Hand-over note: customer visit, welding carriage

The customer builds tanks and steel decks. Their welders run long straight butt seams by hand and tire before the seam ends. They want a welding carriage that runs on its own portable track and carries an ordinary hand torch along the seam, weaving it from side to side. Two more fabricators asked for the same thing. We plan on 300 a year.

What it must do:
- Carry a 500 A air-cooled MIG/MAG hand torch, 2.5 kg with its hanging cable. The grip has a round seat, 36 mm in diameter and 36 mm long.
- Weld 2.8 m in one run, in flat plate, at 45 to 750 mm/min. The dragged cables pull back with up to 25 N.
- Weave at up to 3 m/min, with 80 mm of stroke including re-centring. The stick-out must not change across the weave.
- Reach a seam 220 to 420 mm from the track's centre line, level with the plate under the track or up to 60 mm lower. The torch must tilt 40 degrees each way across the seam.
- Stand by its own weight, without clamps or magnets, because some of the plate is stainless. It must not tip anywhere in that range.
- Stay put when stopped, yet roll back by hand to the start.

One welder sets it up. The carriage may weigh 20 kg, and no piece of track may exceed 2 m or 10 kg.

Supply is 220 V, 50 Hz, 130 W in all. One stop button must halt travel and weave together, and nothing may restart by itself after a power cut.

It works indoors, beside the arc, among spatter, radiant heat and grinding dust. Welders set it with gloves on.

Factory cost should stay under 1,200 euro without the torch, and tooling must pay back within the first year's sales.

The designer's answer:

**What keeps it on the track**

Nothing may hold the carriage down, so I start with tipping. The torch hangs up to 420 mm from the centre line, and the whole carriage may weigh only 20 kg. A wide track would cure tipping, but it pushes the tractor's side toward the near seam at 220 mm. Dead ballast alone would use up the mass limit. I choose a 160 mm gauge and put the weave controller on the side away from the torch. It sits on a 5 mm steel shelf and a 6 mm steel plate, so about 2.7 kg of steel balances the torch while doing a job. That is not enough, so a 12 mm steel plate, 94 x 170 mm, hangs under the shelf and adds 1.5 kg, 157 mm out.

With 2.5 kg of torch and every slide at its outer stop, I estimate the centre of mass 51 mm from the centre line, against wheels at 80 mm. That is 29 mm of margin. At about 205 N total weight, a sideways pull of 205 × 29 / 239 = 25 N at the torch would use it up. Without the 12 mm plate the margin would be 13 mm and the pull 190 × 13 / 239 = 10 N, and the weave's reversals alone take about 7.5 N. With it, 17 N are left for the cable. A cable that pulls its whole 25 N sideways would still tip the carriage, so it must hang slack. No welder can promise that, so step 1 below must hold it low. With the torch off and the arm wound right in, I estimate the centre of mass 58 mm out on the controller's side, 22 mm inside the wheels. The arm's keyway ends its outward travel.

The track is two 1.8 m sections. Each has two 30 x 10 mm steel bars with a groove 10 mm wide and 4 mm deep, tied by six 3 mm rungs. Bars and rungs come to 8.0 kg a section. Sections meet on 5 mm dowels and a screwed joiner. Rubber buffers at the outer ends leave 3.15 m of travel.

**Slow travel that holds when stopped**

A rack along the track would never slip, but it means 3.6 m of cut teeth per set, which the cost aim doesn't allow. Two knurled 75 mm wheels on one axle drive by friction. I estimate 135 N on that axle, so a friction coefficient of 0.22 gives 30 N before slip, against the 25 N asked. But 25 N at the torch, toward the castors, takes 25 × 239 / 287 = 21 N off the axle and leaves 114 × 0.22 = 25 N, so step 1 must lower this pull too. This needs a test on dusty rail.

At 750 mm/min the wheels turn at 3.2 rpm. A 110 V, 24 W brushed motor wants to run near 3300 rpm, so I need about 1000:1. A planetary gearbox would do it, but it lies in line with its motor, and my motor lies lengthwise while the axle lies across. Two worm stages, 30:1 and 23:1, with a 36:24 spur pair give 1035:1. Their lead angles are 4.1 and 4.8 degrees, so each holds by itself as long as friction in the grease stays above about 0.084. They waste power, but there is plenty. Slip torque is 30 N × 37.5 mm = 1.1 N m. At about 18% efficiency the motor must give 1.1 / (1035 × 0.18) = 0.006 N m, and it is rated at 24 W / 398 rad/s = 0.060 N m.

Worms that hold the carriage also stop a welder pushing it back. So the spur pinion slides 12 mm along a feather key, clear of the 8 mm axle gear. A deck lever turns a crank through 90 degrees and moves a forked shift lever against a spring. The crank passes dead centre, so the clutch stays out.

The worms are case-hardened 16MnCr5 and run on bought throated bronze wheels. The slow shafts run in flanged bronze bushes, the axle in sealed 6201 bearings. The motor's worm is 16 mm over its thread and leaves through the 18 mm pilot bore, so the motor comes out with the worm on it.

**A straight weave**

A swinging torch is the cheap way to weave. With 283 mm from pivot to arc, swinging 40 mm each way lifts the arc by 283 − √(283² − 40²) = 2.8 mm, which changes the stick-out. So I use a straight slide: a 12 x 4 mm ball screw between two 12 mm hardened rods 55 mm apart, with four ball bushings. The stroke between faces is 100 mm.

At 3 m/min the screw turns at 750 rpm. Reversing about 6 kg from 50 mm/s within 1 mm takes 7.5 N; with 25 N of cable that is 32.5 × 4 / (2π × 0.9) = 23 N mm, and turning the rotor and screw round takes about 36 N mm more. A NEMA 23 stepper at half current gives about 0.15 N m there, which leaves about 90 N mm for friction. At steady speed it can push 200 N, which needs 200 × 4 / (2π × 0.9) = 141 N mm. At a standstill it can push about 400 N, which the angular-contact pair must bear if the block meets a stop. There is no encoder or limit switch, which saves money; after a collision the welder re-centres.

With the arm wound right out, torch, housing and arm put about 14 N m on the rods. Even if one rod took it all, 14 000 / 170 mm³ = 82 MPa, which is low for hardened shaft.

**Reaching the seam with gloves on**

The slide carries a post with a split clamp for swivelling. A 4 mm pin through the post stands in a step milled under the clamp and stops it at 90 degrees each way. Without the pin the arm could swing over the controller, where the torch, wound out, would tip the carriage. Wound out along the track at 90 degrees, the centre of mass would lie 9 mm inside the driving axle without the 12 mm plate, and lies (190 × 9 + 15 × 204) / 205 = 23 mm inside with it. A cable that pulls outward along the track with 205 × 23 / 239 = 20 N at the torch would still tip the carriage there, and it may pull with 25 N, so step 1 must cure this too. A 28 x 4 mm steel tube, 550 mm long, runs through the clamp as the arm. With 35 N at 321 mm overhang it sags about 0.08 mm, taken on the uncut section. A rack cut in the arm serves two handwheels: one feeds the arm, the other moves the height housing along it. Each moves 38 mm a turn. Screwed-in brass keys stop the arm rolling, and wing screws lock it through brass pads.

The height tube leans 25 degrees. The arc therefore burns about 260 mm along the seam from the arm, beside the control panel, where the welder can watch it. The lean is fixed, so reversing travel turns a pushed torch into a dragged one. The torch lies in a hinged clamp bored 36 mm, on a knuckle that tilts across the seam.

**What 300 a year allows**

The body has sloping walls, lugs and screw columns. A die for a casting over 400 mm long might cost 30 000 euro, or 100 euro a piece over the first year. Folded sheet would need many welded seats. I sand-cast it in A356 with 5 mm walls, 4 degrees of draft on its main faces and 2 mm of stock on the rim and the milled pads. Handle, cross clamp and height housing are sand-cast too. Gear case, cover and slide plates are milled from 6061, round parts are turned, and sheet parts are laser-cut and, where needed, bent. None of these needs a large tool. The slide base is a sawn 80 x 20 mm extrusion.

Two 1.5 mm galvanised sheets, 8 mm apart, shield the torch side. A bottom cover closes the body, with a trough under the axle gear.

**Power, stopping and leads**

Each half has its own mains cord. The stop button drops two self-holding relays, one in the tractor and one in the controller, with their coils in series on a 24 V link. A stop, a pulled link or the loss of the controller's mains drops both, and only the start button restores them. If only the tractor's mains failed, the controller would hold both relays in, and travel would start by itself when the mains came back. So a third relay on the speed board, its coil on the tractor's mains, opens the link. Leads to panel, lid and bottom cover lie in loops, so each lifts off by 100 mm still plugged in.

**Building it**

The reducer is built on the bench and hung under the gear cover, then the axle goes in with its hangers, then castors, bottom cover and panel. Shields and controller follow; the 12 mm plate goes under the shelf after the shelf's own screws, which it hides. The slide is built on the cover: bearing block, moving block with screw, rods, end plate, motor plate, stepper. Post, arm and torch clamp come last. Both motor screws are reached from below with the bottom cover and panel off.

**Check against the brief**

- Torch of 2.5 kg, 36 mm seat: met; the clamp is bored 36 mm and 30 mm wide, and the arm sags 0.08 mm.
- 2.8 m run: met, 3.15 m.
- 45 to 750 mm/min: top speed needs 3300 rpm, and at the speed board's 95 V the motor makes more than 3800 × 95 / 110 = 3280 rpm, as it carries only a tenth of its rated torque; both ends to be tested.
- 25 N pull: not shown; 30 N estimated, but only 25 N while the cable pulls at the torch toward the castors. To be tested once step 1 is in.
- Weave: 100 mm stroke, met as drawn; step 2 must leave 80 mm of it, to be measured with the bellows on; 3 m/min to be tested under load; straight path, met, with under 0.2 mm at the arc from the rods' bending, by estimate.
- Seam at 220 to 420 mm: met with the torch upright, about 166 to 466 mm at mid-weave.
- 60 mm lower: met with the torch upright, about 77 mm.
- Tilt of 40 degrees each way: missed. Pointing the nozzle outward lifts the arc, and the height tube can lower it only 78 mm, so at plate level the tilt ends near 30 degrees, and 60 mm lower near 9. Pointed inward by 40 degrees, the arc reaches only about 270 mm from the centre line.
- No tipping: met by estimate at rest, 29 mm inside the wheels at the outer stops and at least 20 mm inside up to the swivel's stops; missed with the weave running and the cable pulling more than 17 N sideways at the torch, and with the arm wound out at 90 degrees and the cable pulling more than 20 N along the track, which step 1 must cure and a test must show. For a seam on the controller's side the carriage is turned round on the track.
- Holds when stopped: to be tested. Rolls back by hand: met through the clutch.
- Carriage under 20 kg: 36.1 kg in all, less 16.5 kg of track, leaves about 19.6 kg; to be weighed, since steps 1 and 2 add parts of their own, with 0.4 kg left for them.
- One welder sets it up: to be tried.
- Track pieces: 1.8 m and about 8.5 kg with the joiner, met.
- 220 V: met. 130 W: to be measured; the 24 V supply gives at most 90 W and the travel motor 24 W, before losses.
- Common stop, no self-restart: to be tested; the three relays are there for it.
- Spatter, heat and dust: missed on the weave slide, which has no bellows or cover and needs wiping down until step 2 closes it; to be tested on the rest.
- Gloves: to be tried. The handwheels are 48 mm. The speed and weave knobs are 27 mm; 15 mm ones would give a gloved hand too little to hold. The stop button's head is only 11 mm and the M4 wing screws 19 mm across; larger ones must go in if gloves miss them.
- 1,200 euro and tooling payback: not costed; parts, labour and patterns must be priced before release. Sand casting, friction drive, open-loop weave and bought worm wheels serve them.

**To be done next**

None of this is in the model that follows yet; all of it holds up its release.

1. Hold the torch cable low on the body. Where the holder sits, and how long a loop it must leave for weave, reach, height and swivel, has to be worked out and tried.
2. Close the weave slide with heat-proof bellows, which also keep fingers from its 400 N push. Their folds may take 20 mm of stroke; their folded length and end frames have to be worked out.
3. Ask the customer whether this tilt will do. If not, the height tube must grow by about 100 mm, and the arm by 420 − 270 = 150 mm, whose counterweight would break the 20 kg limit.

design.py (build123d, millimetres) builds the pieces and their assembly, and ends with product, the parts list, where each made piece names the folder of its shop programs. Its other words: bodies: what moves as one, the first standing still; joins: how the copies of a body hold; joints: a tree, each at 0 in the pose drawn; stops: copies that meet at the end of a range; loops: pins that close a linkage; couples: gears, screws, belts and cables; followers: pushed along until they touch; springs: their two ends; cables: drawn only; order: each copy with the way it comes from, and how far; show: about six seconds of the product at work; along: threaded on before the wire is fixed; tube: a soft hose that may be pinched shut; in_place: wound, tied or threaded where it sits; yearly: how many are made in a year; spec: the ratings, loads, sizes and flows of such a product; drives: what moves each axis; tools: tool points with their payload; unit: two parts of one bought reducer or screw. Part 1 of 4:

FILE: design.py
"""Rail-mounted MIG/MAG welding carriage: a worm-driven tractor with a ball-screw weave slide and a rack-set torch holder."""
from collections import namedtuple
from functools import cache
from math import acos, asin, atan2, cos, degrees, hypot, pi, radians, sin, sqrt, tan

from build123d import *


UP, DOWN, RIGHT, LEFT, BACK, FRONT = (0, 0, 1), (0, 0, -1), (1, 0, 0), (-1, 0, 0), (0, 1, 0), (0, -1, 0)
SIDES = (-1, 1)
ON_BASE = (Align.CENTER, Align.CENTER, Align.MIN)
PITCH = {3: 0.5, 4: 0.7, 5: 0.8, 6: 1.0, 8: 1.25, 12: 1.5}  # ISO metric; M12 is the gland thread of EN 60423
CLEAR = {3: 3.4, 4: 4.5, 5: 5.5, 6: 6.6, 8: 8.5}
RUN, PRESS, SEAT_M7, LEAD_IN, DRILL_POINT = 0.04, 0.05, 0.01, 0.5, 140  # play off a running shaft, oversize of a pressed one, undersize of a bearing's seat
EDGE_BREAK = 0.3  # chamfer on cut edges that a hand meets, where a piece is too long to be tumbled
RIDGES, DOWEL_FIT = 0.08, 0.03  # what the ridges of a grooved pin stand over its hole; undersize of the reamer for a plain pin

# A hole starts at "at" and runs along "way"; sink is its countersink's diameter, seat its counterbore (diameter, depth).
Bore = namedtuple("Bore", "kind at way d depth through sink seat", defaults=(False, 0, None))


def clearance(at, way, screw, depth, **more):
    return Bore("drill", at, way, CLEAR[screw], depth, True, **more)


def polar(r, angle):
    return r * cos(radians(angle)), r * sin(radians(angle))


# ---- Rail
GAUGE, RAIL_L, RAIL_W, RAIL_H, GROOVE_W, GROOVE_H = 160, 1800, 30, 10, 10, 4
RUNG_L, RUNG_W, RUNG_T, RUNG_PITCH = 148, 30, 3, 352
FLARE_W, FLARE_L, RAIL_DOWEL_D, RAIL_DOWEL_L, RAIL_DOWEL_X, RAIL_DOWEL_SEAT = 11.5, 8, 5, 20, 10, 12  # lead-in at the groove's ends, and the dowel between two bars
RAIL_HOLES = [Bore("ream", (RAIL_DOWEL_X, s * RAIL_L / 2, RAIL_H / 2), (0, -s, 0), RAIL_DOWEL_D + fit, RAIL_DOWEL_SEAT, sink=6) for s, fit in zip(SIDES, (0.1, -DOWEL_FIT))]
SECTION_Y = (-264, -264 + RAIL_L)
END_RUNG_Y = 2.5 * RUNG_PITCH
JOINER_W, JOINER_L, JOINER_T, JOINER_SCREW_X = 120, 66, 8, 50
JOINER_HOLES = [Bore("tap", (t * JOINER_SCREW_X, s * (RAIL_L / 2 - END_RUNG_Y), JOINER_T), DOWN, 5, JOINER_T, True, 6) for s in SIDES for t in SIDES]
STOP_D, STOP_H, STOP_THREAD = 25, 40, 9  # a rubber buffer on each outer rung ends the travel
END_RUNG_HOLES = [clearance((0, 0, RUNG_T), DOWN, 6, RUNG_T), *[clearance((s * JOINER_SCREW_X, 0, RUNG_T), DOWN, 5, RUNG_T, sink=11.2) for s in SIDES]]

# ---- Travel gearing: 30:1 and 23:1 worms and a 36:24 spur pair give 1035:1, or 750 mm/min at 3300 rpm
# The wheels slip at 1.1 N m, which keeps the spur flanks under 300 MPa (heat-treated bar, not hardened further) and the throated bronze wheels under 200 MPa on their hardened worms.
TREAD_Z, TREAD_W, WHEEL_D = RAIL_H - GROOVE_H, 9, 75
AXLE_Z = TREAD_Z + WHEEL_D / 2
Stage = namedtuple("Stage", "module worm_d teeth face")
FIRST, SECOND, WORM_CENTRES, BACKLASH = Stage(1, 14, 30, 8), Stage(1.25, 15, 23, 10), 22, 0.2
SPUR_MODULE, PINION_TEETH, GEAR_TEETH, GEAR_FACE, GEAR_X = 1.25, 24, 36, 8, -41
OUTPUT_Y, OUTPUT_Z = 226, AXLE_Z + 18
AXLE_Y = OUTPUT_Y + sqrt((SPUR_MODULE * (PINION_TEETH + GEAR_TEETH) / 2) ** 2 - (OUTPUT_Z - AXLE_Z) ** 2)
UPRIGHT_X, UPRIGHT_Y = 16, OUTPUT_Y - WORM_CENTRES
MOTOR_X, MOTOR_Z, MOTOR_D, MOTOR_L, MOTOR_EARS, MOTOR_FLANGE, MOTOR_PILOT, MOTOR_SHAFT = UPRIGHT_X + WORM_CENTRES, 82, 54, 100, 33, 4, 18, 6
SHAFT_D, BUSH_D, BUSH_L, BUSH_FLANGE, SLEEVE_L, HUB_D = 10, 14, 8, 2, 24.8, 18
BUSH_BORE = SHAFT_D + 0.05  # closes by 0.03 when pressed in
FIRST_HUB, SECOND_HUB, FIRST_PIN, WORM_PIN, HUB_SCREW, FLAT_L, FLAT_FLOOR = 12, 15.9, 8, -14, 10.5, 6, 4.2
CASE_X0, CASE_X1, CASE_Y0, CASE_Y1, CASE_Z0, CASE_WALL, CASE_FLOOR, CASE_CORNER, GASKET_T = -8, 54, 180, 248, 39, 6, 5, 10.5, 0.5
MOTOR_LUG_X, MOTOR_LUG_T, MOTOR_LUG_Z = MOTOR_X + MOTOR_EARS + 5, 8, MOTOR_Z + 8  # both motor screws are reached from below: with bottom cover and panel off, the motor draws out forward
CASE_ROOM = (CASE_X0 + CASE_WALL, CASE_Y0 + CASE_WALL, CASE_X1 - CASE_WALL, CASE_Y1 - 4.5)
CASE_SCREWS = [(x, y) for x in (CASE_X0 + 5, CASE_X1 - 5) for y in (CASE_Y0 + 5, CASE_Y1 - 5)]
CASE_DOWELS = [(x, 214) for x in (CASE_X0 + CASE_WALL / 2, CASE_X1 - CASE_WALL / 2)]
PINION_X, PINION_FACE, PINION_L, CLIP_X, CLIP_T = -50, 10, 16, -11.1, 1  # the inner clip and the worm wheel's hub hold the output shaft on its left bush
CLIP_Z = (UPRIGHT_X - CLIP_X - CLIP_T, UPRIGHT_X - PINION_X)
SEAT_WASHER_D, SEAT_WASHER_T = 20, 1  # gives the clutch spring a closed seat on the open inner clip
SPRING_X1 = CLIP_X - SEAT_WASHER_T
FEATHER_W, FEATHER_L, FEATHER_X, FEATHER_FLOOR = 3, 25, -34, 3.2  # DIN 6885 A 3x3x25
AXLE_D, JOURNAL_D, SHOULDER_X, AXLE_HALF = 14, 12, 58, 84
WHEEL_KEY_W, WHEEL_KEY_L, WHEEL_KEY_X, WHEEL_KEY_FLOOR = 4, 12, 76, 3.5  # DIN 6885 A 4x4x12
AXLE_BEARING = (12, 32, 10, 18.4, 19.1)  # 6201-2RS: bore, outside, width, inner ring's outside, outer ring's inside
AXLE_HOLES = [Bore("tap", (0, 0, s * AXLE_HALF), (0, 0, -s), 4, 10) for s in SIDES]
GEAR_PIN, GEAR_L = 12, 16

# ---- Body
BODY_W, BODY_Y0, BODY_Y1, BODY_CORNER, BODY_EDGE, BODY_WALL, BODY_DRAFT = 190, -15, 340, 12, 6, 5, 4
RIM_Z, DECK_Z, CAST_STOCK, SLOPE, SLOPE_Y = 36, 121, 2, 11, 84
PARTING_Z = RIM_Z - CAST_STOCK
SKIRT_W, SKIRT_Z = BODY_W + 1, 82  # the lower sides stand out as a ledge
GRIP_W, GRIP_Y1, GRIP_Z = 124, 372, 95  # lifting grip at the far end
CASTOR_Y, LUG_D, LUG_Z, LOCK_Z = -28, 30, 66, 53
COLUMN_X, COLUMN_Y, SIDE_SEAT_X, SIDE_Z = 86, (14, 80, 180, 312), 91, (54, 70)
COLUMN_W, COLUMN_L, COLUMN_FACE, COLUMN_DRAFT = 10, 16, 80, 1.5  # two walls wide at the foot
BOTTOM_SCREWS = [(s * COLUMN_X, y) for s in SIDES for y in (COLUMN_Y[0], *COLUMN_Y[2:])]
PAD_Z, PIVOT_Z, RIB_Y = 110, 101, (94, 300)
HANGER_W, HANGER_T, HANGER_SPAN = 42, 13, 22
HANGER_X = SHOULDER_X + HANGER_T / 2
HANGER_SCREWS = [(s * HANGER_X, AXLE_Y + t * HANGER_SPAN / 2) for s in SIDES for t in SIDES]
COVER_SCREWS = [(-49, 185), (-49, 283), (49, 283)]
CLUTCH_X, CLUTCH_Y, CLUTCH_SHAFT_D, PIVOT_Y, PLATE_T, PLATE_SCREWS = -42, 135, 8, 176, 2, (-26, 20)
EARTH_XY, LINK_YZ = (-10, 112), (130, 55)
PANEL_W, PANEL_L, PANEL_T, PANEL_WINDOW = 156, 88, 1.5, (138, 68, 7)
PANEL_PLANE = Plane(Pos(0, SLOPE_Y, DECK_Z) * Rot(SLOPE, 0, 0) * Pos(0, -PANEL_L / 2 - 1, 0))
PANEL_SCREWS = [(s * (PANEL_W / 2 - 5), t * (PANEL_L / 2 - 5)) for s in SIDES for t in SIDES]
DECK_WINDOW = (CASE_X0 - 3, CASE_Y0 - 3, CASE_X1 + 2.5, CASE_Y1 + 3, 6)
HANDLE_Z, HANDLE_H, HANDLE_BOSS_D, HANDLE_FOOT, HANDLE_TOP, HANDLE_BACK = 87, 18, 22, -12, 10, 8
HANDLE_SEAT_Z = HANDLE_Z + HANDLE_FOOT
SHIELD_SEATS = [(y, SIDE_Z[0]) for y in COLUMN_Y[1:3]]
SHELF_SEATS = [(y, z) for y in COLUMN_Y[::2] for z in SIDE_Z]
COLUMNS = [(s, y) for s in SIDES for y in COLUMN_Y if s > 0 or y != COLUMN_Y[1]]  # side and y; the second stands only behind the heat shield
SIDE_SEAT = SKIRT_W / 2 - SIDE_SEAT_X
BODY_HOLES = [
    *[clearance((x, y, DECK_Z), DOWN, 5, DECK_Z - PAD_Z) for x, y in HANGER_SCREWS],
    *[Bore("tap", (x, y, DECK_Z), DOWN, 4, 7) for x, y in COVER_SCREWS],
    *[Bore("tap", (CLUTCH_X, CLUTCH_Y + y, DECK_Z), DOWN, 3, BODY_WALL, True) for y in PLATE_SCREWS],
    Bore("ream", (CLUTCH_X, CLUTCH_Y, DECK_Z), DOWN, CLUTCH_SHAFT_D, DECK_Z - PAD_Z, True, 9),
    *[Bore("tap", tuple(PANEL_PLANE.from_local_coords(p)), tuple(-PANEL_PLANE.z_dir), 3, 7, True) for p in PANEL_SCREWS],
    *[Bore("tap", (x, y, RIM_Z), UP, 4, 9) for x, y in BOTTOM_SCREWS],
    *[Bore("ream", (s * GAUGE / 2, CASTOR_Y, RIM_Z), UP, 10, 24, sink=11) for s in SIDES],
    Bore("tap", (CLUTCH_X, PIVOT_Y, PIVOT_Z), UP, 5, 12),
    Bore("tap", (*EARTH_XY, PIVOT_Z), UP, 4, 9),
    *[Bore("tap", (s * GAUGE / 2, CASTOR_Y - LUG_D / 2, LOCK_Z), BACK, 5, 12, True) for s in SIDES],
    *[Bore("tap", (s * GAUGE / 2, CASTOR_Y, HANDLE_SEAT_Z), DOWN, 6, 14, True) for s in SIDES],
    *[Bore("tap", (SKIRT_W / 2, y, z), LEFT, 5, 18, True, seat=(14, SIDE_SEAT)) for y, z in SHIELD_SEATS],
    *[Bore("tap", (-SKIRT_W / 2, y, z), RIGHT, 5, 18, True, seat=(14, SIDE_SEAT)) for y, z in SHELF_SEATS],
    Bore("tap", (-SKIRT_W / 2, *LINK_YZ), RIGHT, 12, 9, True, seat=(20, 2)),
]
HANDLE_OUTLINE = [(88, -4), (68, -54), (-68, -54), (-88, -4), (-72, 4), (-54, -32), (54, -32), (72, 4)]
HANDLE_HOLES = [clearance((s * GAUGE / 2, 0, HANDLE_TOP), DOWN, 6, HANDLE_TOP - HANDLE_FOOT, seat=(11, 7)) for s in SIDES]
CASE_Z1 = DECK_Z - 0.8 * GASKET_T  # the gasket is squeezed by a fifth
CASE_HOLES = [
    *[Bore("tap", (x, y, CASE_Z1), DOWN, 4, 9) for x, y in CASE_SCREWS],
    *[Bore("ream", (x, y, CASE_Z1), DOWN, 3 - DOWEL_FIT, 7) for x, y in CASE_DOWELS],
    Bore("ream", (UPRIGHT_X, UPRIGHT_Y, CASE_Z0), UP, BUSH_D, CASE_FLOOR, True, 15),
    Bore("ream", (CASE_X0, OUTPUT_Y, OUTPUT_Z), RIGHT, BUSH_D, CASE_X1 - CASE_X0, True, 15),
    Bore("ream", (MOTOR_X, CASE_Y0, MOTOR_Z), BACK, MOTOR_PILOT, 16, True, 19),
    *[Bore("tap", (MOTOR_X + s * MOTOR_EARS, CASE_Y0, MOTOR_Z), BACK, 4, MOTOR_LUG_T, True) for s in SIDES],
]
HANGER_H = PAD_Z - AXLE_Z
HANGER_HOLES = [Bore("bore", (0, 0, 0), UP, AXLE_BEARING[1] - SEAT_M7, AXLE_BEARING[2] + 0.1, sink=33), Bore("mill", (0, 0, 0), UP, 27, HANGER_T, True),
                *[Bore("tap", (HANGER_H, s * HANGER_SPAN / 2, HANGER_T / 2), LEFT, 5, 12) for s in SIDES]]

# ---- Castors, shields and covers
CASTOR_D, FORK_D, FORK_H, FORK_SLOT, FORK_THROAT, STEM_L, CASTOR_PIN = 26, 22, 21, 10, 3, 23, 5
STEM_GROOVE_D, STEM_GROOVE_W = 7, 6  # the wing screw's tip stands in this groove, and keeps the fork in its lug when slack
STEM_GROOVE_Z = [LOCK_Z - RIM_Z + s * STEM_GROOVE_W / 2 for s in SIDES]
CASTOR_Z = TREAD_Z + CASTOR_D / 2
FORK_HOLES = [Bore("ream", (FORK_D / 2, 0, CASTOR_Z - RIM_Z), LEFT, CASTOR_PIN - DOWEL_FIT, FORK_D, True)]
SHIELD_Y0, SHIELD_Y1, SHIELD_Z0, SHIELD_Z1, SHIELD_T, SPACER_D, SPACER_L, LONG_SPACER_L = 2, 222, 22, 85, 1.5, 12, 8, 15
# The bottom cover shuts the whole body; a trough in it passes under the axle and its gear, and the wheels close the trough's ends
FLOOR_T, FLOOR_INSET, TROUGH_W, TROUGH_H, TROUGH_L = 2, 2, 24, 17.5, GAUGE - TREAD_W - 3
FLOOR_LINE = [(BODY_Y0, 0), (AXLE_Y - TROUGH_W / 2 - TROUGH_H, 0), (AXLE_Y - TROUGH_W / 2, -TROUGH_H), (AXLE_Y + TROUGH_W / 2, -TROUGH_H), (AXLE_Y + TROUGH_W / 2 + TROUGH_H, 0), (GRIP_Y1, 0)]
SPEED_BOARD, SPEED_BOARD_Y, STANDOFF_L, BOARD_T = (140, 76), 36, 8, 1.6
SPEED_BOARD_HOLES = [(s * (SPEED_BOARD[0] / 2 - 5), t * (SPEED_BOARD[1] / 2 - 5)) for s in SIDES for t in SIDES]
SPEED_PLUGS = {"mains": (-38, -28), "lamp": (-58, -17), "armature": (-3, -28), "speed": (48, -28), "link": (-64, 14)}
RATING_PLATE = (72, 54, 1)
LAMP_XY, REVERSER_XY, SPEED_XY, FUSE_XY, SOCKET_XY, SOCKET_SCREWS = (-47, 18), (-50, -16), (-6, -6), (35, 19), (47, -14), 15
PANEL_STUD_XY = (56, 15)  # the panel's own earth stud, pressed in flush

# ---- Clutch: the crank passes dead centre just before it is fully released
CRANK_R, CRANK_T, CRANK_START, CLUTCH_SWING, CRANK_PIN, SHIFT_T = 14, 8, -115, 90, 6, 4
SHIFT_PLAY = 0.3  # end play of the shift lever under its pivot's head: more than the plate's thickness varies
CRANK_Z = PAD_Z - CRANK_T
CRANK_ENDS = [Vector(*polar(CRANK_R, CRANK_START - a)) + (0, CLUTCH_Y - PIVOT_Y) for a in (0, CLUTCH_SWING)]
SLOT_ANGLE = degrees(atan2(CRANK_ENDS[0].Y, CRANK_ENDS[0].X))
# The shift lever's end is bent down as a fork, whose two greased noses press the pinion's face above and below its shaft.
SHIFT_Z = PIVOT_Z - SHIFT_T - SHIFT_PLAY / 2
NOSE_X, NOSE_Y, NOSE_Z = PINION_X - 0.6 - CLUTCH_X, OUTPUT_Y - PIVOT_Y, OUTPUT_Z - SHIFT_Z
NOSE_R, NOSE_L, YOKE_W, YOKE_THROAT = (10, 14), 2, 23, 16  # the throat clears the shaft's clip also when the lever hangs in its play
LEVER_Z, LEVER_ANGLE, LEVER_HUB, LEVER_HUB_H, LEVER_BLADE, LEVER_PIN = DECK_Z + PLATE_T + 0.7, -54, 18, 14, 7, 6
LEVER_OUTLINE = [(-9, 8), (-9, 27), (6, 27), (50, 24), (50, 14), (30, 8)]
LEVER_HOLES = [Bore("ream", (0, 0, 0), UP, CLUTCH_SHAFT_D, 11, sink=9), Bore("ream", (0, LEVER_HUB / 2, LEVER_PIN), FRONT, 3, LEVER_HUB, True)]
CRANK_HOLES = [Bore("ream", (0, 0, CRANK_T), DOWN, CLUTCH_SHAFT_D, CRANK_T, True, 9), Bore("ream", (CRANK_R, 0, CRANK_T), DOWN, CRANK_PIN - DOWEL_FIT, CRANK_T, True),
               Bore("ream", (0, 8, CRANK_T / 2), FRONT, 3, 16, True)]
SHIFT_HOLES = [Bore("ream", (0, 0, SHIFT_T), DOWN, 8, SHIFT_T, True)]

# ---- Weave slide; its pieces have their origin on the screw's axis
SLIDE_Y, SLIDE_Z, SLIDE_W, BASE_H, BASE_X0, BASE_X1, END_T = 226, 166, 80, 20, -113, 103, 10
COVER_W, COVER_Y0, COVER_Y1, COVER_T, COVER_H, COVER_BOSS, COVER_BAR = 144, 167, 291, 4, 8, (0, 214, 40), (-57, 196, 57, 258)
BASE_Z0 = DECK_Z + COVER_H - SLIDE_Z
BASE_Z1 = BASE_Z0 + BASE_H
WEB_Y, PORT_Y, ROD_Y, ROD_D, ROD_SEAT, SCREW_LEAD = 15, 30, 27.5, 12, 8, 4
BASE_SCREWS = [(s * 35, t * WEB_Y) for s in SIDES for t in SIDES]
COVER_HOLES = [
    *[clearance((x, y, COVER_H), DOWN, 4, COVER_H, seat=(9, COVER_H - COVER_T)) for x, y in CASE_SCREWS + COVER_SCREWS],
    *[clearance((x, y, COVER_T), DOWN, 5, COVER_T) for x, y in HANGER_SCREWS],
    *[Bore("ream", (x, y, 0), UP, 3.05, COVER_H, True) for x, y in CASE_DOWELS],
    *[Bore("tap", (x, SLIDE_Y + y, COVER_H), DOWN, 5, COVER_H, True) for x, y in BASE_SCREWS],
    Bore("ream", (UPRIGHT_X, UPRIGHT_Y, 0), UP, BUSH_D, COVER_H, True, 15),
]
SUPPORT_X, SUPPORT_T, SUPPORT_TOP, SUPPORT_TOE = -83, 14, 14, 7
FIXED_BEARING, FREE_BEARING = (10, 22, 6, 13.8, 14.4), (8, 16, 5, 10.6, 11.1)  # angular-contact 7900, back to back, and 688
PRELOAD = 0.01  # what the spacer between the pair's inner rings is ground shorter than the land between their seats, as measured on its own block
BASE_HOLES = [*[clearance((x, y, BASE_Z1), DOWN, 5, BASE_H, seat=(9, 7.5)) for x, y in BASE_SCREWS],
              *[Bore("tap", (SUPPORT_X + SUPPORT_T / 2, s * WEB_Y, BASE_Z1), DOWN, 4, 11) for s in SIDES],
              *[Bore("tap", (x, s * PORT_Y, BASE_Z0 + BASE_H / 2), way, 4, 14) for x, way in ((BASE_X0, RIGHT), (BASE_X1, LEFT)) for s in SIDES]]
SUPPORT_HOLES = [Bore("bore", (0, 0, 0), RIGHT, FIXED_BEARING[1] - SEAT_M7, FIXED_BEARING[2], sink=22.8), Bore("bore", (SUPPORT_T, 0, 0), LEFT, FIXED_BEARING[1] - SEAT_M7, FIXED_BEARING[2], sink=22.8),
                 Bore("drill", (0, 0, 0), RIGHT, 16, SUPPORT_T, True),
                 *[Bore("ream", (SUPPORT_T, s * ROD_Y, 0), LEFT, ROD_D, SUPPORT_T, True, 12.8) for s in SIDES],
                 *[clearance((SUPPORT_T / 2, s * WEB_Y, SUPPORT_TOP), DOWN, 4, SUPPORT_TOP - BASE_Z1, seat=(8, 5)) for s in SIDES],
                 *[Bore("tap", (SUPPORT_T / 2, s * ROD_Y, SUPPORT_TOP), DOWN, 4, 9, True) for s in SIDES]]
END_TOP, MOTOR_PLATE_TOP = 16, 29
END_PLATE_HOLES = [Bore("bore", (0, 0, 0), RIGHT, FREE_BEARING[1], 7, sink=16.8), Bore("drill", (0, 0, 0), RIGHT, 12, END_T, True),
                   *[Bore("bore", (0, s * ROD_Y, 0), RIGHT, ROD_D, ROD_SEAT, sink=12.8) for s in SIDES],
                   *[clearance((END_T, s * PORT_Y, BASE_Z0 + BASE_H / 2), LEFT, 4, END_T, seat=(7.5, 4.5)) for s in SIDES]]
NEMA_W, NEMA_SQUARE, NEMA_PILOT, STEPPER_L, STEPPER_FLANGE, STEPPER_SHAFT = 56.4, 47.14, 38.1, 45, 5, 6.35  # NEMA 23
NEMA_HOLES = [(s * NEMA_SQUARE / 2, t * NEMA_SQUARE / 2) for s in SIDES for t in SIDES]
MOTOR_PLATE_HOLES = [Bore("bore", (-END_T, 0, 0), RIGHT, NEMA_PILOT + 0.1, 2, sink=39), Bore("mill", (-END_T, 0, 0), RIGHT, 26, END_T, True),
                     *[Bore("bore", (-END_T, s * ROD_Y, 0), RIGHT, ROD_D, END_T, True) for s in SIDES],  # the rods centre the motor's pilot on the screw
                     *[Bore("chamfer", (0, s * ROD_Y, 0), LEFT, ROD_D, 1, True, 12.8) for s in SIDES],
                     *[Bore("tap", (-END_T, y, z), RIGHT, 4, END_T, True) for y, z in NEMA_HOLES],
                     *[clearance((-END_T, s * PORT_Y, BASE_Z0 + BASE_H / 2), RIGHT, 4, END_T, seat=(7.5, 4.5)) for s in SIDES]]
POST_X, BLOCK_L, BLOCK_TOP, BUSHING = 38, 72, 19, (12, 21, 30)  # LM12UU
NUT_D, NUT_L, NUT_FLANGE, NUT_FLANGE_T, NUT_FLATS = 24, 28, 40, 6, 25  # SFK1204
NUT_SEAT = (6, 3.5)
NUT_HOLES = [polar(16, angle) for angle in (30, 150, 210, 330)]
NUT_RECESS = (-NUT_FLANGE / 2 - 0.5, BASE_Z1 - 6, NUT_FLANGE / 2 + 0.5, NUT_FLATS / 2 + 0.5, 6)
BUSHING_X = (NUT_FLANGE_T + 1 - BLOCK_L / 2, BLOCK_L / 2 - BUSHING[2])
COUPLING_X, COUPLING_D, COUPLING_L = -115, 20, 25
FOOT_D, FOOT_T, FOOT_SPIGOT, FOOT_H, FOOT_PIN = 56, 6, 26, 32, 16
FOOT_SCREWS = [polar(22, -90 + 120 * k) for k in range(3)]
BLOCK_HOLES = [Bore("ream", (BLOCK_L / 2, 0, 0), LEFT, NUT_D, BLOCK_L, True, 25),
               *[Bore("ream", (BLOCK_L / 2, s * ROD_Y, 0), LEFT, BUSHING[1], BLOCK_L, True, 21.8) for s in SIDES],
               *[Bore("tap", (NUT_FLANGE_T - BLOCK_L / 2, y, z), RIGHT, 3, 7) for y, z in NUT_HOLES],
               *[Bore("tap", (x, y, BLOCK_TOP), DOWN, 4, 7.1) for x, y in FOOT_SCREWS],
               *[Bore("tap", (s * 25, t * ROD_Y, BLOCK_TOP), DOWN, 4, 9, True) for s in SIDES for t in SIDES]]

# ---- Torch holder
POST_D, POST_TUBE, POST_L, ARM_Z, ARM_OFFSET = 32, 34, 103, 248, 44
SWIVEL_PIN, SWIVEL_STEP, SWIVEL = 4, 5, 90  # a pin through the post, in a step under the clamp, stops the arm before it swings over the controller
POST_Z = SLIDE_Z + BLOCK_TOP + FOOT_T
ARM_D, ARM_BORE, ARM_L, ARM_X, ARM_GAPS, ARM_PLAY = 28, 20, 550, 103, 171, 0.15  # the play takes a drawn tube to EN 10305 with its chrome
SLEEVE_D, CLAMP_L, CLAMP_H, SLIT, EAR_W, EAR_Y, CAST_DRAFT = 42, 74, 52, 2, 20, -25, 2
RACK_MODULE, KNOB_TEETH, KNOB_SHIFT, KNOB_FACE, KNOB_SHAFT, KNOB_SHAFT_L, KNOB_PIN = 1, 12, 0.3, 14, 8, 42, 34
PINION_RISE = RACK_MODULE * (KNOB_TEETH / 2 + KNOB_SHIFT)
BOSS_D, BOSS_L, BOSS_BORE, BOSS_FLOOR = 22, 22, 15, 8
DISC_SPRING, DISC_FREE, DISC_FITTED = (8.2, 16, 0.6), 1.05, 0.8  # DIN 2093 B 16: its 330 N drag the height knob with 0.3 N m in grease, against 0.2 from the torch
COLLAR_D, COLLAR_Z = 10, KNOB_FACE / 2 + 0.7
HANDWHEEL_Z, KNOB_Z = (BOSS_L + BUSH_FLANGE + gap for gap in (0.2, DISC_FITTED))
HANDWHEEL_D, HANDWHEEL_T, HANDWHEEL_H, LOBES, LOBE_R, LOBE_DEPTH = 48, 14, 58, 8, 12, 1.5
# Each sleeve has a key screwed fast in it, which stops the arm rolling and ends its travel, and a separate lock; keys, sleeves and racks are greased
KEY_W, KEY_H, KEY_L, KEY_TOP, KEY_SCREW_X, KEY_SLOT = 6, 5, 40, 16.7, 12, 6.02
ARM_KEYWAY, ARM_KEYWAY_X, ARM_KEYWAY_FLOOR = KEY_W + 0.05, (-128, 270), 11.5  # its left end stops the arm before a 2.5 kg torch tips the carriage
ARM_KEYWAY_LIP = sqrt(ARM_D ** 2 - ARM_KEYWAY ** 2) / 2
LOCK_ANGLE, LOCK_BOSS, LOCK_PAD_D, LOCK_PAD_L = 55, 30, 4.9, 6
TUBE_LOCK_Z, TUBE_LOCK_BOSS = -7, 18
KNOB_LEAN, TUBE_LEAN = 45, 25
SADDLE_X, SADDLE_L, TUBE_OFFSET, GUIDE_D, GUIDE_Z0, GUIDE_Z1, LIFT_Z, LUG_W, LUG_Y, LUG_ZS = 205, 42, 66, 30, -31, 23, -4, 16, -86, (-24, 16)
TUBE_D, TUBE_BORE, TUBE_L, PIVOT_DROP, TUBE_TAIL, TUBE_PLAY = 19, 10, 200, 66, 17, 0.1  # the play in guide and knuckle takes a drawn tube to EN 10305
RACK_W, RACK_H, RACK_SEAT, RACK_Z0, RACK_END, RACK_GAPS = 6, 5, 8, 19, 5, 45
RACK_L = TUBE_L - TUBE_TAIL - RACK_Z0
LIFT_Y = -(TUBE_OFFSET + RACK_SEAT + RACK_H - RACK_MODULE + PINION_RISE)
KNUCKLE_D, KNUCKLE_BORE, KNUCKLE_BACK, KNUCKLE_FRONT, TORCH_OFFSET, TORCH_ANGLE, TILT = 28, 8.3, 16, 34, 68, -47, 45
JAW_W, JAW_SEAT, JAW_GAP, JAW_TOP, JAW_Y0, JAW_Y1, HINGE_YZ, TONGUE_W, JAW_SCREW_Y, JAW_LUG = 30, 36, 1.5, 24, -44, 39, (30, 13), 10, -33, 11
CAP_WASHER_T, CAP_SLEEVE_L = 1.6, 12  # the sleeve lifts the wing screw's head above the cap
JAW_BACK, TONGUE_L, CAP_STEP = KNUCKLE_FRONT - TORCH_OFFSET, 14, -20.5
NECK_Y, NECK_STRAIGHT, NECK_R, NECK_BEND, NECK_D, ARC_REACH = 4, 112, 70, 46, 16, 138


def across(d, z, pin, angle=90):
    """A reamed cross hole for a pin through a round of diameter d."""
    return Bore("ream", (*polar(d / 2, angle), z), (*polar(-1, angle), 0), pin, d, True)


def pinion_plane(y, lean):
    """The mid-plane of a pinion on the arm, whose axis lies at y: z along the pinion's shaft, y toward the rack."""
    return Plane(Pos(0, y, 0) * Rot(-lean, 0, 180) * Pos(0, RACK_MODULE - ARM_D / 2 - PINION_RISE, 0))


def key_plane(y, lean):
    """Through the arm's axis, with z toward the key."""
    return Plane(Pos(0, y, 0) * Rot(-lean, 0, 0))


def lock_plane(y, lean):
    """Through the arm's axis, with z toward the lock screw."""
    return key_plane(y, lean + 90 + LOCK_ANGLE)


def sleeve_holes(y, lean, length):
    pinion, key, lock = pinion_plane(y, lean), key_plane(y, lean), lock_plane(y, lean).offset(LOCK_BOSS)
    return [Bore("bore", (length / 2, y, 0), LEFT, ARM_D + ARM_PLAY, length, True, ARM_D + 1.5),
            Bore("ream", tuple(pinion.offset(BOSS_L).origin), tuple(-pinion.z_dir), BOSS_BORE, BOSS_L + BOSS_FLOOR, sink=16),
            Bore("drill", tuple(lock.origin), tuple(-lock.z_dir), LOCK_PAD_D + 0.1, LOCK_BOSS - ARM_D / 2 + 1, True),
            Bore("tap", tuple(lock.origin), tuple(-lock.z_dir), 6, 12),
            *[clearance(tuple(key.from_local_coords((s * KEY_SCREW_X, 0, SLEEVE_D / 2))), tuple(-key.z_dir), 3, 8, seat=(6.5, 1)) for s in SIDES]]


CROSS_CLAMP_HOLES = [*sleeve_holes(ARM_OFFSET, KNOB_LEAN, CLAMP_L), Bore("bore", (0, 0, -CLAMP_H / 2), UP, POST_D + 0.05, CLAMP_H, True),
                     Bore("tap", (EAR_W / 2, EAR_Y, 0), LEFT, 6, EAR_W, True, seat=(CLEAR[6], EAR_W / 2))]
SADDLE_HOLES = [*sleeve_holes(0, KNOB_LEAN - TUBE_LEAN, SADDLE_L), Bore("ream", (0, -TUBE_OFFSET, GUIDE_Z0), UP, TUBE_D + TUBE_PLAY, GUIDE_Z1 - GUIDE_Z0, True, 20),
                Bore("ream", (-BOSS_L, LIFT_Y, LIFT_Z), RIGHT, BOSS_BORE, BOSS_L + BOSS_FLOOR, sink=16),
                *[Bore("tap", (LUG_W / 2, LUG_Y, z), LEFT, 4, LUG_W, True, seat=(CLEAR[4], LUG_W / 2)) for z in LUG_ZS],
                Bore("tap", (TUBE_LOCK_BOSS, -TUBE_OFFSET, TUBE_LOCK_Z), LEFT, 4, TUBE_LOCK_BOSS - TUBE_D / 2 + 1, True)]
KEY_HOLES = [Bore("tap", (s * KEY_SCREW_X, 0, 0), DOWN, 3, KEY_H, True) for s in SIDES]
POST_HOLES = [across(POST_TUBE, FOOT_PIN - FOOT_T, 4, 0), across(POST_D, ARM_Z - CLAMP_H / 2 - POST_Z + SWIVEL_STEP / 2, SWIVEL_PIN, 180)]
FOOT_HOLES = [across(FOOT_SPIGOT + 1, FOOT_PIN, 4, 0), *[clearance((x, y, 0), UP, 4, FOOT_T) for x, y in FOOT_SCREWS]]
TUBE_HOLES = [clearance((0, -TUBE_D / 2, 0), BACK, 8, TUBE_D), Bore("ream", (0, -RACK_SEAT, RACK_Z0 + RACK_END), BACK, 3, 4, True),
              Bore("tap", (0, -RACK_SEAT, RACK_Z0 + RACK_L - RACK_END), BACK, 3, 4, True)]
RACK_HOLES = [Bore("ream", (RACK_END - RACK_L / 2, 0, RACK_H), DOWN, 3, RACK_H, True), clearance((RACK_L / 2 - RACK_END, 0, RACK_H), DOWN, 3, RACK_H)]
KNUCKLE_HOLES = [across(KNUCKLE_D, 0, TUBE_D + TUBE_PLAY), Bore("tap", (KNUCKLE_D / 2, 0, 0), LEFT, 4, 6, True)]
HINGE_HOLE = Bore("ream", (JAW_W / 2, *HINGE_YZ), LEFT, 6 - DOWEL_FIT, JAW_W, True)
CRADLE_HOLES = [Bore("tap", (0, 0, JAW_BACK), UP, 8, 17, True), Bore("tap", (0, JAW_SCREW_Y, -JAW_GAP), DOWN, 6, 12.5, True),
                Bore("drill", (TONGUE_W / 2, *HINGE_YZ), LEFT, 6.1, TONGUE_W, True)]
CAP_HOLES = [HINGE_HOLE, Bore("drill", (0, JAW_SCREW_Y, JAW_LUG), DOWN, 7, JAW_LUG - JAW_GAP, True)]
FIRST_WHEEL_HOLES, SECOND_WHEEL_HOLES = [across(HUB_D, FIRST_PIN, 3)], [Bore("tap", (0, HUB_D / 2, HUB_SCREW), FRONT, 4, 5, True)]
MOTOR_WORM_HOLES, WORM_SHAFT_HOLES = [across(11, WORM_PIN, 2)], [across(SHAFT_D, MOTOR_Z + FIRST_PIN - OUTPUT_Z, 3, 0)]
AXLE_GEAR_HOLES, AXLE_PIN_HOLES = [across(24, GEAR_PIN, 4)], [across(AXLE_D, GEAR_PIN - GEAR_X, 4)]
CLUTCH_SHAFT_HOLES = [across(CLUTCH_SHAFT_D, CRANK_T / 2, 3, CRANK_START + 90), across(CLUTCH_SHAFT_D, LEVER_Z + LEVER_PIN - CRANK_Z, 3, LEVER_ANGLE + 90)]
KNOB_PINION_HOLES = [across(KNOB_SHAFT, KNOB_PIN, 3)]
HANDWHEEL_HOLES, KNOB_HOLES = ([Bore("ream", (0, 0, 0), UP, KNOB_SHAFT, 19), across(16, KNOB_PIN - z, 3)] for z in (HANDWHEEL_Z, KNOB_Z))

# ---- Weave controller
BOX_X, BOX_Y, BOX_Z, BOX_W, BOX_L, BOX_H, LID_H, BOX_WALL, BOX_CORNER, BOX_DRAFT = -157, 80, 92, 112, 200, 54, 12, 2.5, 5, 1
BOX_FLANGE, BOX_SCREWS = 18, [(s * 31, t * (BOX_L / 2 + 10)) for s in SIDES for t in SIDES]
BOX_PLATE_T = 6
BOX_EARTH_XY, TAG_T, LOCK_WASHER_T = (-45.5, -40), 0.8, 0.5
SHELF_Z = BOX_Z - BOX_PLATE_T
LID_SCREWS = [(s * (BOX_W / 2 - 5.5), t * (BOX_L / 2 - 5.5)) for s in SIDES for t in SIDES]
SHELF_T, SHELF_W, SHELF_H, SHELF_L, SHELF_CORNER = 5, 113, 48, 240, 6
SHELF_X = -SIDE_SEAT_X - SPACER_L
BALLAST, BALLAST_Y, BALLAST_SCREWS = (94, 170, 12), -25, [(s * 35, t * 60) for s in SIDES for t in SIDES]  # 1.5 kg under the shelf, clear of the gland
BALLAST_HOLES = [clearance((x, y, 0), UP, 4, BALLAST[2]) for x, y in BALLAST_SCREWS]
OVERLAY = (92, 148, 0.5)
POT_XY, STOP_XY, SHIFT_XY, START_XY = [(s * 29, y) for y in (32, -10) for s in SIDES], (-29, -48), (0, -48), (29, -48)
LID_HOLES = [*[(x, y, 7.2) for x, y in POT_XY], *[(x, y, 12.2) for x, y in (STOP_XY, SHIFT_XY, START_XY)]]
INLET_YZ, INLET_WINDOW, INLET_SPAN, OUTLET_YZ = (-66, 38), (28, 20, 3), 40, (33, 41)  # IEC 60320 C14
OUTLET_D, OUTLET_FLAT = 13, 5.3  # SP13: an M13x1 barrel, with a flat against turning this far from its axis
SUPPLY, SUPPLY_XY, DRIVER, DRIVER_XY, MODULE_Z = (52, 109, 33.5), (25, 30), (86, 55, 20), (4, -60), BOX_WALL + STANDOFF_L
LOGIC_BOARD, LOGIC_XY, BOX_GLAND_XY = (46, 104), (-27, 22), (-26, 85)
LOGIC_HOLES = [(s * (LOGIC_BOARD[0] / 2 - 4), t * (LOGIC_BOARD[1] / 2 - 4)) for s in SIDES for t in SIDES]
LOGIC_PLUGS = {"supply": (16, 38), "driver": (0, -47), "start": (17, -20), "shift": (-17, -20), "width": (-17, 24), "speed": (17, 24), "left dwell": (-17, -5), "right dwell": (17, -5),
               "stop": (17, 10), "link": (-17, 38), "power": (17, -35)}
# No lead fits another's header: the plugs differ in series or pin count, but for the four potentiometers', which share one pin-out
LOGIC_SERIES = {**dict.fromkeys(LOGIC_PLUGS, "XH"), "supply": "VH", "power": "Micro-Fit", "link": "XA", "start": "PH", "shift": "PH"}
PLUG_PITCH = {"PH": 2, "XH": 2.5, "XA": 2.5, "Micro-Fit": 3, "VH": 3.96}
SUPPLY_HOLES, DRIVER_HOLES = [(s * 19, s * 49) for s in SIDES], [(s * 39.5, 0) for s in SIDES]
PILLARS = [(cx + x, cy + y) for (cx, cy), holes in ((LOGIC_XY, LOGIC_HOLES), (SUPPLY_XY, SUPPLY_HOLES), (DRIVER_XY, DRIVER_HOLES)) for x, y in holes]
BOX_PLATE_HOLES = [Bore("tap", (*BOX_EARTH_XY, BOX_PLATE_T), DOWN, 4, BOX_PLATE_T, True), *[Bore("tap", (x, y, BOX_PLATE_T), DOWN, 3, BOX_PLATE_T, True) for x, y in PILLARS]]
SHELF_HOLES = [*[Bore("tap", (BOX_X + x - SHELF_X, y, 0), DOWN, 4, SHELF_T, True) for x, y in BOX_SCREWS],
               *[Bore("tap", (BOX_X + x - SHELF_X, BALLAST_Y + y, 0), DOWN, 4, SHELF_T, True) for x, y in BALLAST_SCREWS],
               *[clearance((0, y - BOX_Y, z - SHELF_Z), LEFT, 5, SHELF_T) for y, z in SHELF_SEATS]]
BOX_SIDE = Plane(Pos(-BOX_W / 2, 0, BOX_H) * Rot(0, -BOX_DRAFT, 0) * Plane((0, 0, -BOX_H), FRONT, LEFT).location)  # the left wall's outside


# ---------------------------------------------------------------- Sketches and features that pieces share
def outline(points, plane=Plane.XY):
    return Face(Wire.make_polygon([plane.from_local_coords(p) for p in points]))


def slab(x0, y0, x1, y1, r=0, plane=Plane.XY):
    face = outline([(x0, y0), (x1, y0), (x1, y1), (x0, y1)], plane)
    return face.fillet_2d(r, face.vertices()) if r else face


def centred(w, h, r=0, plane=Plane.XY):
    return slab(-w / 2, -h / 2, w / 2, h / 2, r, plane)


def discs(d, points=((0, 0),), plane=Plane.XY):
    return [Face(Wire.make_circle(d / 2, Plane(plane.from_local_coords(p), plane.x_dir, plane.z_dir))) for p in points]


def level(z):
    return Plane.XY.offset(z)


def spin(points, plane=Plane.XY, mode=Mode.ADD):
    """Revolves (diameter, z) points about the plane's z axis."""
    points = [p for p, before in zip(points, [points[-1], *points]) if hypot(p[0] - before[0], p[1] - before[1]) > 1e-6]
    return revolve(outline([(d / 2, 0, z) for d, z in points], plane), Axis(plane.origin, plane.z_dir), mode=mode)


def stepped(z0, steps, bore=0, edge=LEAD_IN):
    """A turned piece from z0 through (diameter, z at its end) steps, its outer edges and its bore chamfered."""
    points, ds = [], [bore, *(d for d, _ in steps), bore]
    for before, (d, z1), after, z in zip(ds, steps, ds[2:], [z0, *(z for _, z in steps)]):
        points += [(d - 2 * edge, z), (d, z + edge)] if d - before > 4.5 * edge else [(d, z)]
        points += [(d, z1 - edge), (d - 2 * edge, z1)] if d - after > 4.5 * edge else [(d, z1)]
    mouth = 0.3 * bool(bore)
    spin([(bore, z0 + mouth), (bore + 2 * mouth, z0), *points, (bore + 2 * mouth, z1), (bore, z1 - mouth)])


def drilled_depth(hole):
    """How deep the drill's full diameter goes: past a blind thread or reamed seat."""
    return hole.depth + (0 if hole.through else {"tap": 1.5 * PITCH.get(hole.d, 0) + 0.1, "ream": 0.6}.get(hole.kind, 0))


def drill_size(hole):
    """The stock drill, in steps of 0.05."""
    return round(20 * (hole.d - {"tap": PITCH.get(hole.d, 0), "ream": 0.2}.get(hole.kind, 0))) / 20


def bore_out(holes):
    cuts = []
    for h in holes:
        core, deep = drill_size(h), drilled_depth(h)
        mouth = [(h.seat[0], 0), h.seat, (h.d, h.seat[1])] if h.seat else [(h.sink, 0), (h.d, (h.sink - h.d) / 2)] if h.sink else [(h.d, 0)]
        point = core / 2 / tan(radians(DRILL_POINT / 2))
        floor = [(0, h.depth)] if h.through or h.kind in ("bore", "mill") else [(core, h.depth), (core, deep), (0, deep + point)]
        cuts.append(spin([(0, 0), *mouth, (h.d, h.depth), *floor], Plane(h.at, z_dir=h.way), Mode.PRIVATE))
    if cuts:
        add(cuts, mode=Mode.SUBTRACT)


def pierce(d, points=((0, 0),), plane=Plane.XY, depth=20):
    extrude(discs(d, points, plane), depth, both=True, mode=Mode.SUBTRACT)


def keyseat(width, length, z, floor):
    with BuildSketch(Plane((floor, 0, z), UP, RIGHT)) as seat:
        SlotOverall(length, width)
    extrude(seat.sketch, 5, mode=Mode.SUBTRACT)


def involute(module, teeth, shift=0.0, helix=0.0, z=0.0, addendum=1.0):
    """A gear's section at height z, with a tooth on +x; 20 degrees pressure angle."""
    slant = cos(radians(helix))
    r, pressure = module * teeth / slant / 2, atan2(tan(radians(20)), slant)
    base, tip, root = r * cos(pressure), r + module * (addendum + shift), r - module * (1.25 - shift)
    half = (pi * module / slant / 2 + 2 * shift * module * tan(pressure) - BACKLASH) / (2 * r) + tan(pressure) - pressure
    radii = [max(base, root) + (tip - max(base, root)) * f for f in (0, 0.4, 1)]
    angles = [degrees(half - tan(acos(base / q)) + acos(base / q)) for q in radii]
    edges = []
    for k in range(teeth):
        mid = 360 * k / teeth
        rise, fall = ([(*polar(q, mid + s * a), z) for q, a in zip(radii, angles)] for s in SIDES)
        feet = [(*polar(root, mid + a), z) for a in (-angles[0], angles[0], 180 / teeth, 360 / teeth - angles[0])]
        edges += [Edge.make_three_point_arc(*p) for p in (rise, (rise[2], (*polar(tip, mid), z), fall[2]), fall[::-1], feet[1:])]
        edges += [Edge.make_line(feet[0], rise[0]), Edge.make_line(fall[0], feet[1])] if base > root else []
    return Face(Wire(edges))


def lead_angle(stage):
    return degrees(asin(stage.module / stage.worm_d))


def worm_lead(stage):
    return pi * stage.module / cos(radians(lead_angle(stage)))


def rack_gap(module):
    """(along, height over the pitch line) corners of one gap of the basic rack."""
    return [(s * (pi * module / 4 + h * tan(radians(20))), h) for s, h in ((-1, -1.25 * module), (1, -1.25 * module), (1, 1.2 * module), (-1, 1.2 * module))]


def worm_turns(stage, length):
    """The groove of a right-hand worm about z = 0, turn by turn; it passes +x there."""
    lead = worm_lead(stage)
    gap = outline([(stage.worm_d / 2 + h, 0, u) for u, h in rack_gap(stage.module)])
    turn = Solid.sweep(gap, Wire([Edge.make_helix(lead, lead, stage.worm_d / 2)]), is_frenet=True)
    count = int(length / 2 / lead + 1.4)
    return [Pos(0, 0, k * lead) * turn for k in range(-count, count)]


def cut_rack(gaps, pitch_z):
    places = [(k - (gaps - 1) / 2) * pi * RACK_MODULE for k in range(gaps)]
    extrude([outline([(x + u, -10, pitch_z + h) for u, h in rack_gap(RACK_MODULE)]) for x in places], 20, dir=BACK, mode=Mode.SUBTRACT)


def cast_boss(plane, d, z0, z1):
    """A round that lies in the parting: its ends are crowned for draft."""
    spin([(0, z0), (d - 3, z0 + d / 50), (d, z0 + 2), (d, z1 - 2), (d - 3, z1 - d / 50), (0, z1)], plane)


def drawn_boss(y, z, d, x0, x1):
    """A round that stands across the parting, drafted both ways from it."""
    d0, d1 = (d - 2 * abs(x) * tan(radians(CAST_DRAFT)) for x in (x0, x1))
    spin([(0, x0), (d0 - 2, x0), (d0, x0 + 1), (d, 0), (d1, x1 - 1), (d1 - 2, x1), (0, x1)], Plane((0, y, z), DOWN, RIGHT))


def arm_sleeve(y, lean, length):
    drawn_boss(y, 0, SLEEVE_D, -length / 2, length / 2)
    cast_boss(pinion_plane(y, lean), BOSS_D, -BOSS_FLOOR - 7, BOSS_L + CAST_STOCK + 0.5)
    cast_boss(lock_plane(y, lean), 16, 10, LOCK_BOSS)


def key_slot(y, lean, length):
    extrude(centred(length + 2, KEY_SLOT, plane=key_plane(y, lean)), KEY_TOP, mode=Mode.SUBTRACT)


def face_off(plane, d):
    extrude(discs(d, plane=plane), 2 * CAST_STOCK, mode=Mode.SUBTRACT)


# ---------------------------------------------------------------- Rail
def make_rail_bar():
    side = [(FLARE_W / 2, -RAIL_L / 2), (GROOVE_W / 2, FLARE_L - RAIL_L / 2), (GROOVE_W / 2, RAIL_L / 2 - FLARE_L), (FLARE_W / 2, RAIL_L / 2)]
    with BuildPart() as bar:
        Box(RAIL_W, RAIL_L, RAIL_H, align=ON_BASE)
        extrude(outline([*side, *((-x, -y) for x, y in side)], level(TREAD_Z)), GROOVE_H, mode=Mode.SUBTRACT)
        bore_out(RAIL_HOLES)
    return bar.part


def make_rung(holes=()):
    with BuildPart() as rung:
        Box(RUNG_L, RUNG_W, RUNG_T, align=ON_BASE)
        bore_out(holes)
    return rung.part


def make_end_rung():
    return make_rung(END_RUNG_HOLES)


def make_rail_joiner():
    with BuildPart() as joiner:
        extrude(centred(JOINER_W, JOINER_L, 4), JOINER_T)
        bore_out(JOINER_HOLES)
    return joiner.part


# ---------------------------------------------------------------- Tractor
@cache
def body_skin(wall=0):
    """The outside of the body, or with a wall the room inside it."""
    with BuildPart() as hull:
        extrude(slab(wall - BODY_W / 2, BODY_Y0 + wall, BODY_W / 2 - wall, BODY_Y1 - wall, 0, level(PARTING_Z)), DECK_Z - wall - PARTING_Z, taper=BODY_DRAFT)
        split(bisect_by=PANEL_PLANE.offset(-wall), keep=Keep.BOTTOM)
        fillet([e for e in hull.edges() if abs(e.tangent_at().Z) > 0.9], BODY_CORNER - wall)
        crest = [e for f in hull.faces() if f.normal_at().Z > 0.9 for e in f.edges()]
        fillet([e for e in crest if crest.count(e) == 1], BODY_EDGE - wall / 2)
    with BuildPart() as skin:
        extrude(slab(wall - GRIP_W / 2, BODY_Y1 - 40, GRIP_W / 2 - wall, GRIP_Y1 - wall, 0, level(PARTING_Z)), GRIP_Z - wall - PARTING_Z, taper=BODY_DRAFT)
        fillet([e for e in skin.edges() if e.center().Z > PARTING_Z + 1], 9 - wall)
        add(hull.part)
    return skin.part

@cache
def body_casting():
    """The body as it leaves the sand, with stock on its rim and pads."""
    with BuildPart() as inside:
        pads = [*[slab(s * HANGER_X - 7.5, AXLE_Y - 23, s * HANGER_X + 7.5, AXLE_Y + 23, 3, level(PAD_Z - CAST_STOCK)) for s in SIDES],
                *discs(18, [(CLUTCH_X, CLUTCH_Y)], level(PAD_Z - CAST_STOCK)), *discs(10, COVER_SCREWS, level(PAD_Z)),
                *[slab(-COLUMN_X, y - 2, COLUMN_X, y + 2, 0, level(PAD_Z + 1)) for y in RIB_Y]]
        for pad in pads:
            extrude(pad, DECK_Z - 3 - pad.center().Z, taper=-3)
        with Locations(*[(*xy, PIVOT_Z - CAST_STOCK) for xy in ((CLUTCH_X, PIVOT_Y), EARTH_XY)]):
            Cone(6.5, 9, 19, align=ON_BASE)
    with BuildPart() as column:
        extrude(centred(COLUMN_L, COLUMN_W, plane=level(PARTING_Z)), DECK_Z - PARTING_Z, taper=-COLUMN_DRAFT)
        fillet([e for e in column.edges() if abs(e.tangent_at().Z) > 0.9], 4)
    with BuildPart() as room:
        add(body_skin(BODY_WALL))
        add(inside.part, mode=Mode.SUBTRACT)
        with Locations(*[(s * (COLUMN_FACE + COLUMN_L / 2), y) for s, y in COLUMNS]):
            add(column.part, mode=Mode.SUBTRACT)
    with BuildPart() as lugs:
        with BuildSketch(level(PARTING_Z)):
            with Locations(*[(s * GAUGE / 2, CASTOR_Y + 10) for s in SIDES]):
                SlotCenterToCenter(20, LUG_D - 1, rotation=90)
        extrude(amount=LUG_Z - PARTING_Z, taper=BODY_DRAFT)
        fillet(lugs.edges().group_by(Axis.Z)[-1], 3)
        with Locations(*[(s * GAUGE / 2, CASTOR_Y, LOCK_Z) for s in SIDES]):  # posts for the handle
            Cone(HANDLE_BOSS_D / 2 + 1, HANDLE_BOSS_D / 2, HANDLE_SEAT_Z + CAST_STOCK - LOCK_Z, align=ON_BASE)
    with BuildPart() as skirt:
        extrude(slab(-SKIRT_W / 2, BODY_Y0 + 4, SKIRT_W / 2, BODY_Y1 - 4, BODY_CORNER, level(PARTING_Z)), SKIRT_Z - PARTING_Z, taper=CAST_DRAFT)
        fillet(skirt.edges().group_by(Axis.Z)[-1], 1.5)
    with BuildPart() as casting:
        add([body_skin(), lugs.part, skirt.part])
        add(room.part, mode=Mode.SUBTRACT)
    return casting.part


def make_body():
    with BuildPart() as body:
        add(body_casting())
        split(bisect_by=level(RIM_Z))
        extrude([slab(s * HANGER_X - 9, AXLE_Y - 25, s * HANGER_X + 9, AXLE_Y + 25, 0, level(PAD_Z)) for s in SIDES], -2 * CAST_STOCK, mode=Mode.SUBTRACT)
        for seat in ((CLUTCH_X, CLUTCH_Y, PAD_Z), (CLUTCH_X, PIVOT_Y, PIVOT_Z), (*EARTH_XY, PIVOT_Z)):
            face_off(Plane(seat, z_dir=DOWN), 22)
        for s in SIDES:
            face_off(Plane((s * GAUGE / 2, CASTOR_Y, HANDLE_SEAT_Z)), HANDLE_BOSS_D + 2)
        extrude(slab(*DECK_WINDOW, level(DECK_Z)), PAD_Z - DECK_Z - 1, mode=Mode.SUBTRACT)
        extrude(centred(*PANEL_WINDOW, PANEL_PLANE), BODY_WALL + 1, both=True, mode=Mode.SUBTRACT)
        bore_out(BODY_HOLES)
    return body.part


@cache
def handle_casting():
    foot = HANDLE_FOOT - CAST_STOCK
    with BuildPart() as casting:
        with BuildSketch() as plan:
            add(outline(HANDLE_OUTLINE[::-1]))
            fillet(plan.vertices().filter_by(lambda v: v.Y < -HANDLE_BOSS_D), 12)
        extrude(amount=HANDLE_H / 2, taper=CAST_DRAFT)
        fillet([e for e in casting.edges().group_by(Axis.Z)[-1] if e.center().Y < -5], 6)
        mirror(about=Plane.XY)
        for s in SIDES:
            spin([(0, foot), (HANDLE_BOSS_D - 1, foot), (HANDLE_BOSS_D, 0), (HANDLE_BOSS_D - 1, HANDLE_TOP - 2), (HANDLE_BOSS_D - 5, HANDLE_TOP), (0, HANDLE_TOP)], Plane((s * GAUGE / 2, 0, 0)))
    return casting.part


def make_handle():
    with BuildPart() as handle:
        add(handle_casting())
        split(bisect_by=level(HANDLE_FOOT))
        split(bisect_by=Plane.XZ.offset(-HANDLE_BACK))  # milled flat where the gate stood
        bore_out(HANDLE_HOLES)
    return handle.part


def cover_seat():
    with BuildPart() as raised:
        with BuildSketch() as seat:
            add(slab(*COVER_BAR))
            with Locations(COVER_BOSS[:2]):
                Circle(COVER_BOSS[2])
            fillet(seat.vertices(), 7)
        extrude(amount=COVER_H)
    return raised.part


def make_gear_cover():
    with BuildPart() as cover:
        extrude(slab(-COVER_W / 2, COVER_Y0, COVER_W / 2, COVER_Y1, 6), COVER_T)
        add(cover_seat())
        bore_out(COVER_HOLES)
    return cover.part


def make_gear_case():
    with BuildPart() as case:
        extrude(slab(CASE_X0, CASE_Y0, CASE_X1, CASE_Y1, 0, level(CASE_Z0)), CASE_Z1 - CASE_Z0)
        extrude(slab(CASE_X1, CASE_Y0, MOTOR_LUG_X, CASE_Y0 + MOTOR_LUG_T, 0, level(CASE_Z0)), MOTOR_LUG_Z - CASE_Z0)
        fillet(case.edges().filter_by(Axis.Z).sort_by_distance((CASE_X1, CASE_Y0 + MOTOR_LUG_T, MOTOR_Z))[0], 9)
        extrude(slab(*CASE_ROOM, CASE_CORNER, level(CASE_Z0 + CASE_FLOOR)), CASE_Z1, mode=Mode.SUBTRACT)
        bore_out(CASE_HOLES)
    return case.part


def make_case_gasket():
    with BuildPart() as gasket:
        extrude(slab(CASE_X0, CASE_Y0, CASE_X1, CASE_Y1, 2), GASKET_T)
        extrude(slab(*CASE_ROOM, CASE_CORNER), GASKET_T, mode=Mode.SUBTRACT)
        pierce(CLEAR[4], CASE_SCREWS)
        pierce(3.2, CASE_DOWELS)
    return gasket.part


def make_bush():
    with BuildPart() as bush:
        stepped(-BUSH_FLANGE, [(BUSH_D + 4, 0), (BUSH_D + PRESS, BUSH_L)], BUSH_BORE)
    return bush.part


def make_thrust_sleeve():
    with BuildPart() as sleeve:
        stepped(0, [(BUSH_D, SLEEVE_L)], SHAFT_D + 0.2)
    return sleeve.part


WORM_L = 20


def worm_body(stage):
    """The round that takes the thread, coned down to the root so that the thread has no feather ends."""
    tip, cone = stage.worm_d + 2 * stage.module, 2.5 * stage.module
    end = [(0, WORM_L / 2), (tip - 2 * cone, WORM_L / 2), (tip, WORM_L / 2 - cone)]
    spin([*((d, -z) for d, z in end), *end[::-1]])


def motor_worm_blank():
    with BuildPart() as blank:
        stepped(WORM_PIN - 4, [(11, 0)])
        worm_body(FIRST)
        bore_out([Bore("ream", (0, 0, z), way, MOTOR_SHAFT, WORM_L, True, MOTOR_SHAFT + 0.6) for z, way in ((WORM_PIN - 4, UP), (WORM_L / 2, DOWN))])
    return blank.part


WORM_JOURNALS = [(a - OUTPUT_Z, b - OUTPUT_Z) for a, b in ((CASE_Z0 - 1, CASE_Z0 + BUSH_L + 0.1), (MOTOR_Z - FIRST.face / 2, DECK_Z + COVER_H - 1))]


def worm_shaft_blank(journal=SHAFT_D - RUN):
    (foot, shoulder), (seat, top) = WORM_JOURNALS
    with BuildPart() as blank:
        stepped(foot, [(journal, shoulder), (11.8, 0), (BUSH_D, seat), (journal, top)])
        worm_body(SECOND)
    return blank.part


def worm(blank, stage, holes):
    turns = worm_turns(stage, WORM_L)
    with BuildPart() as cut:
        add(blank)
        for turn in turns:
            add(turn & Solid.make_cylinder(stage.worm_d, WORM_L + 2, level(-WORM_L / 2 - 1)), mode=Mode.SUBTRACT)
        bore_out(holes)
    return cut.part


def make_motor_worm():
    return worm(motor_worm_blank(), FIRST, MOTOR_WORM_HOLES)


def make_worm_shaft():
    return worm(worm_shaft_blank(), SECOND, WORM_SHAFT_HOLES)
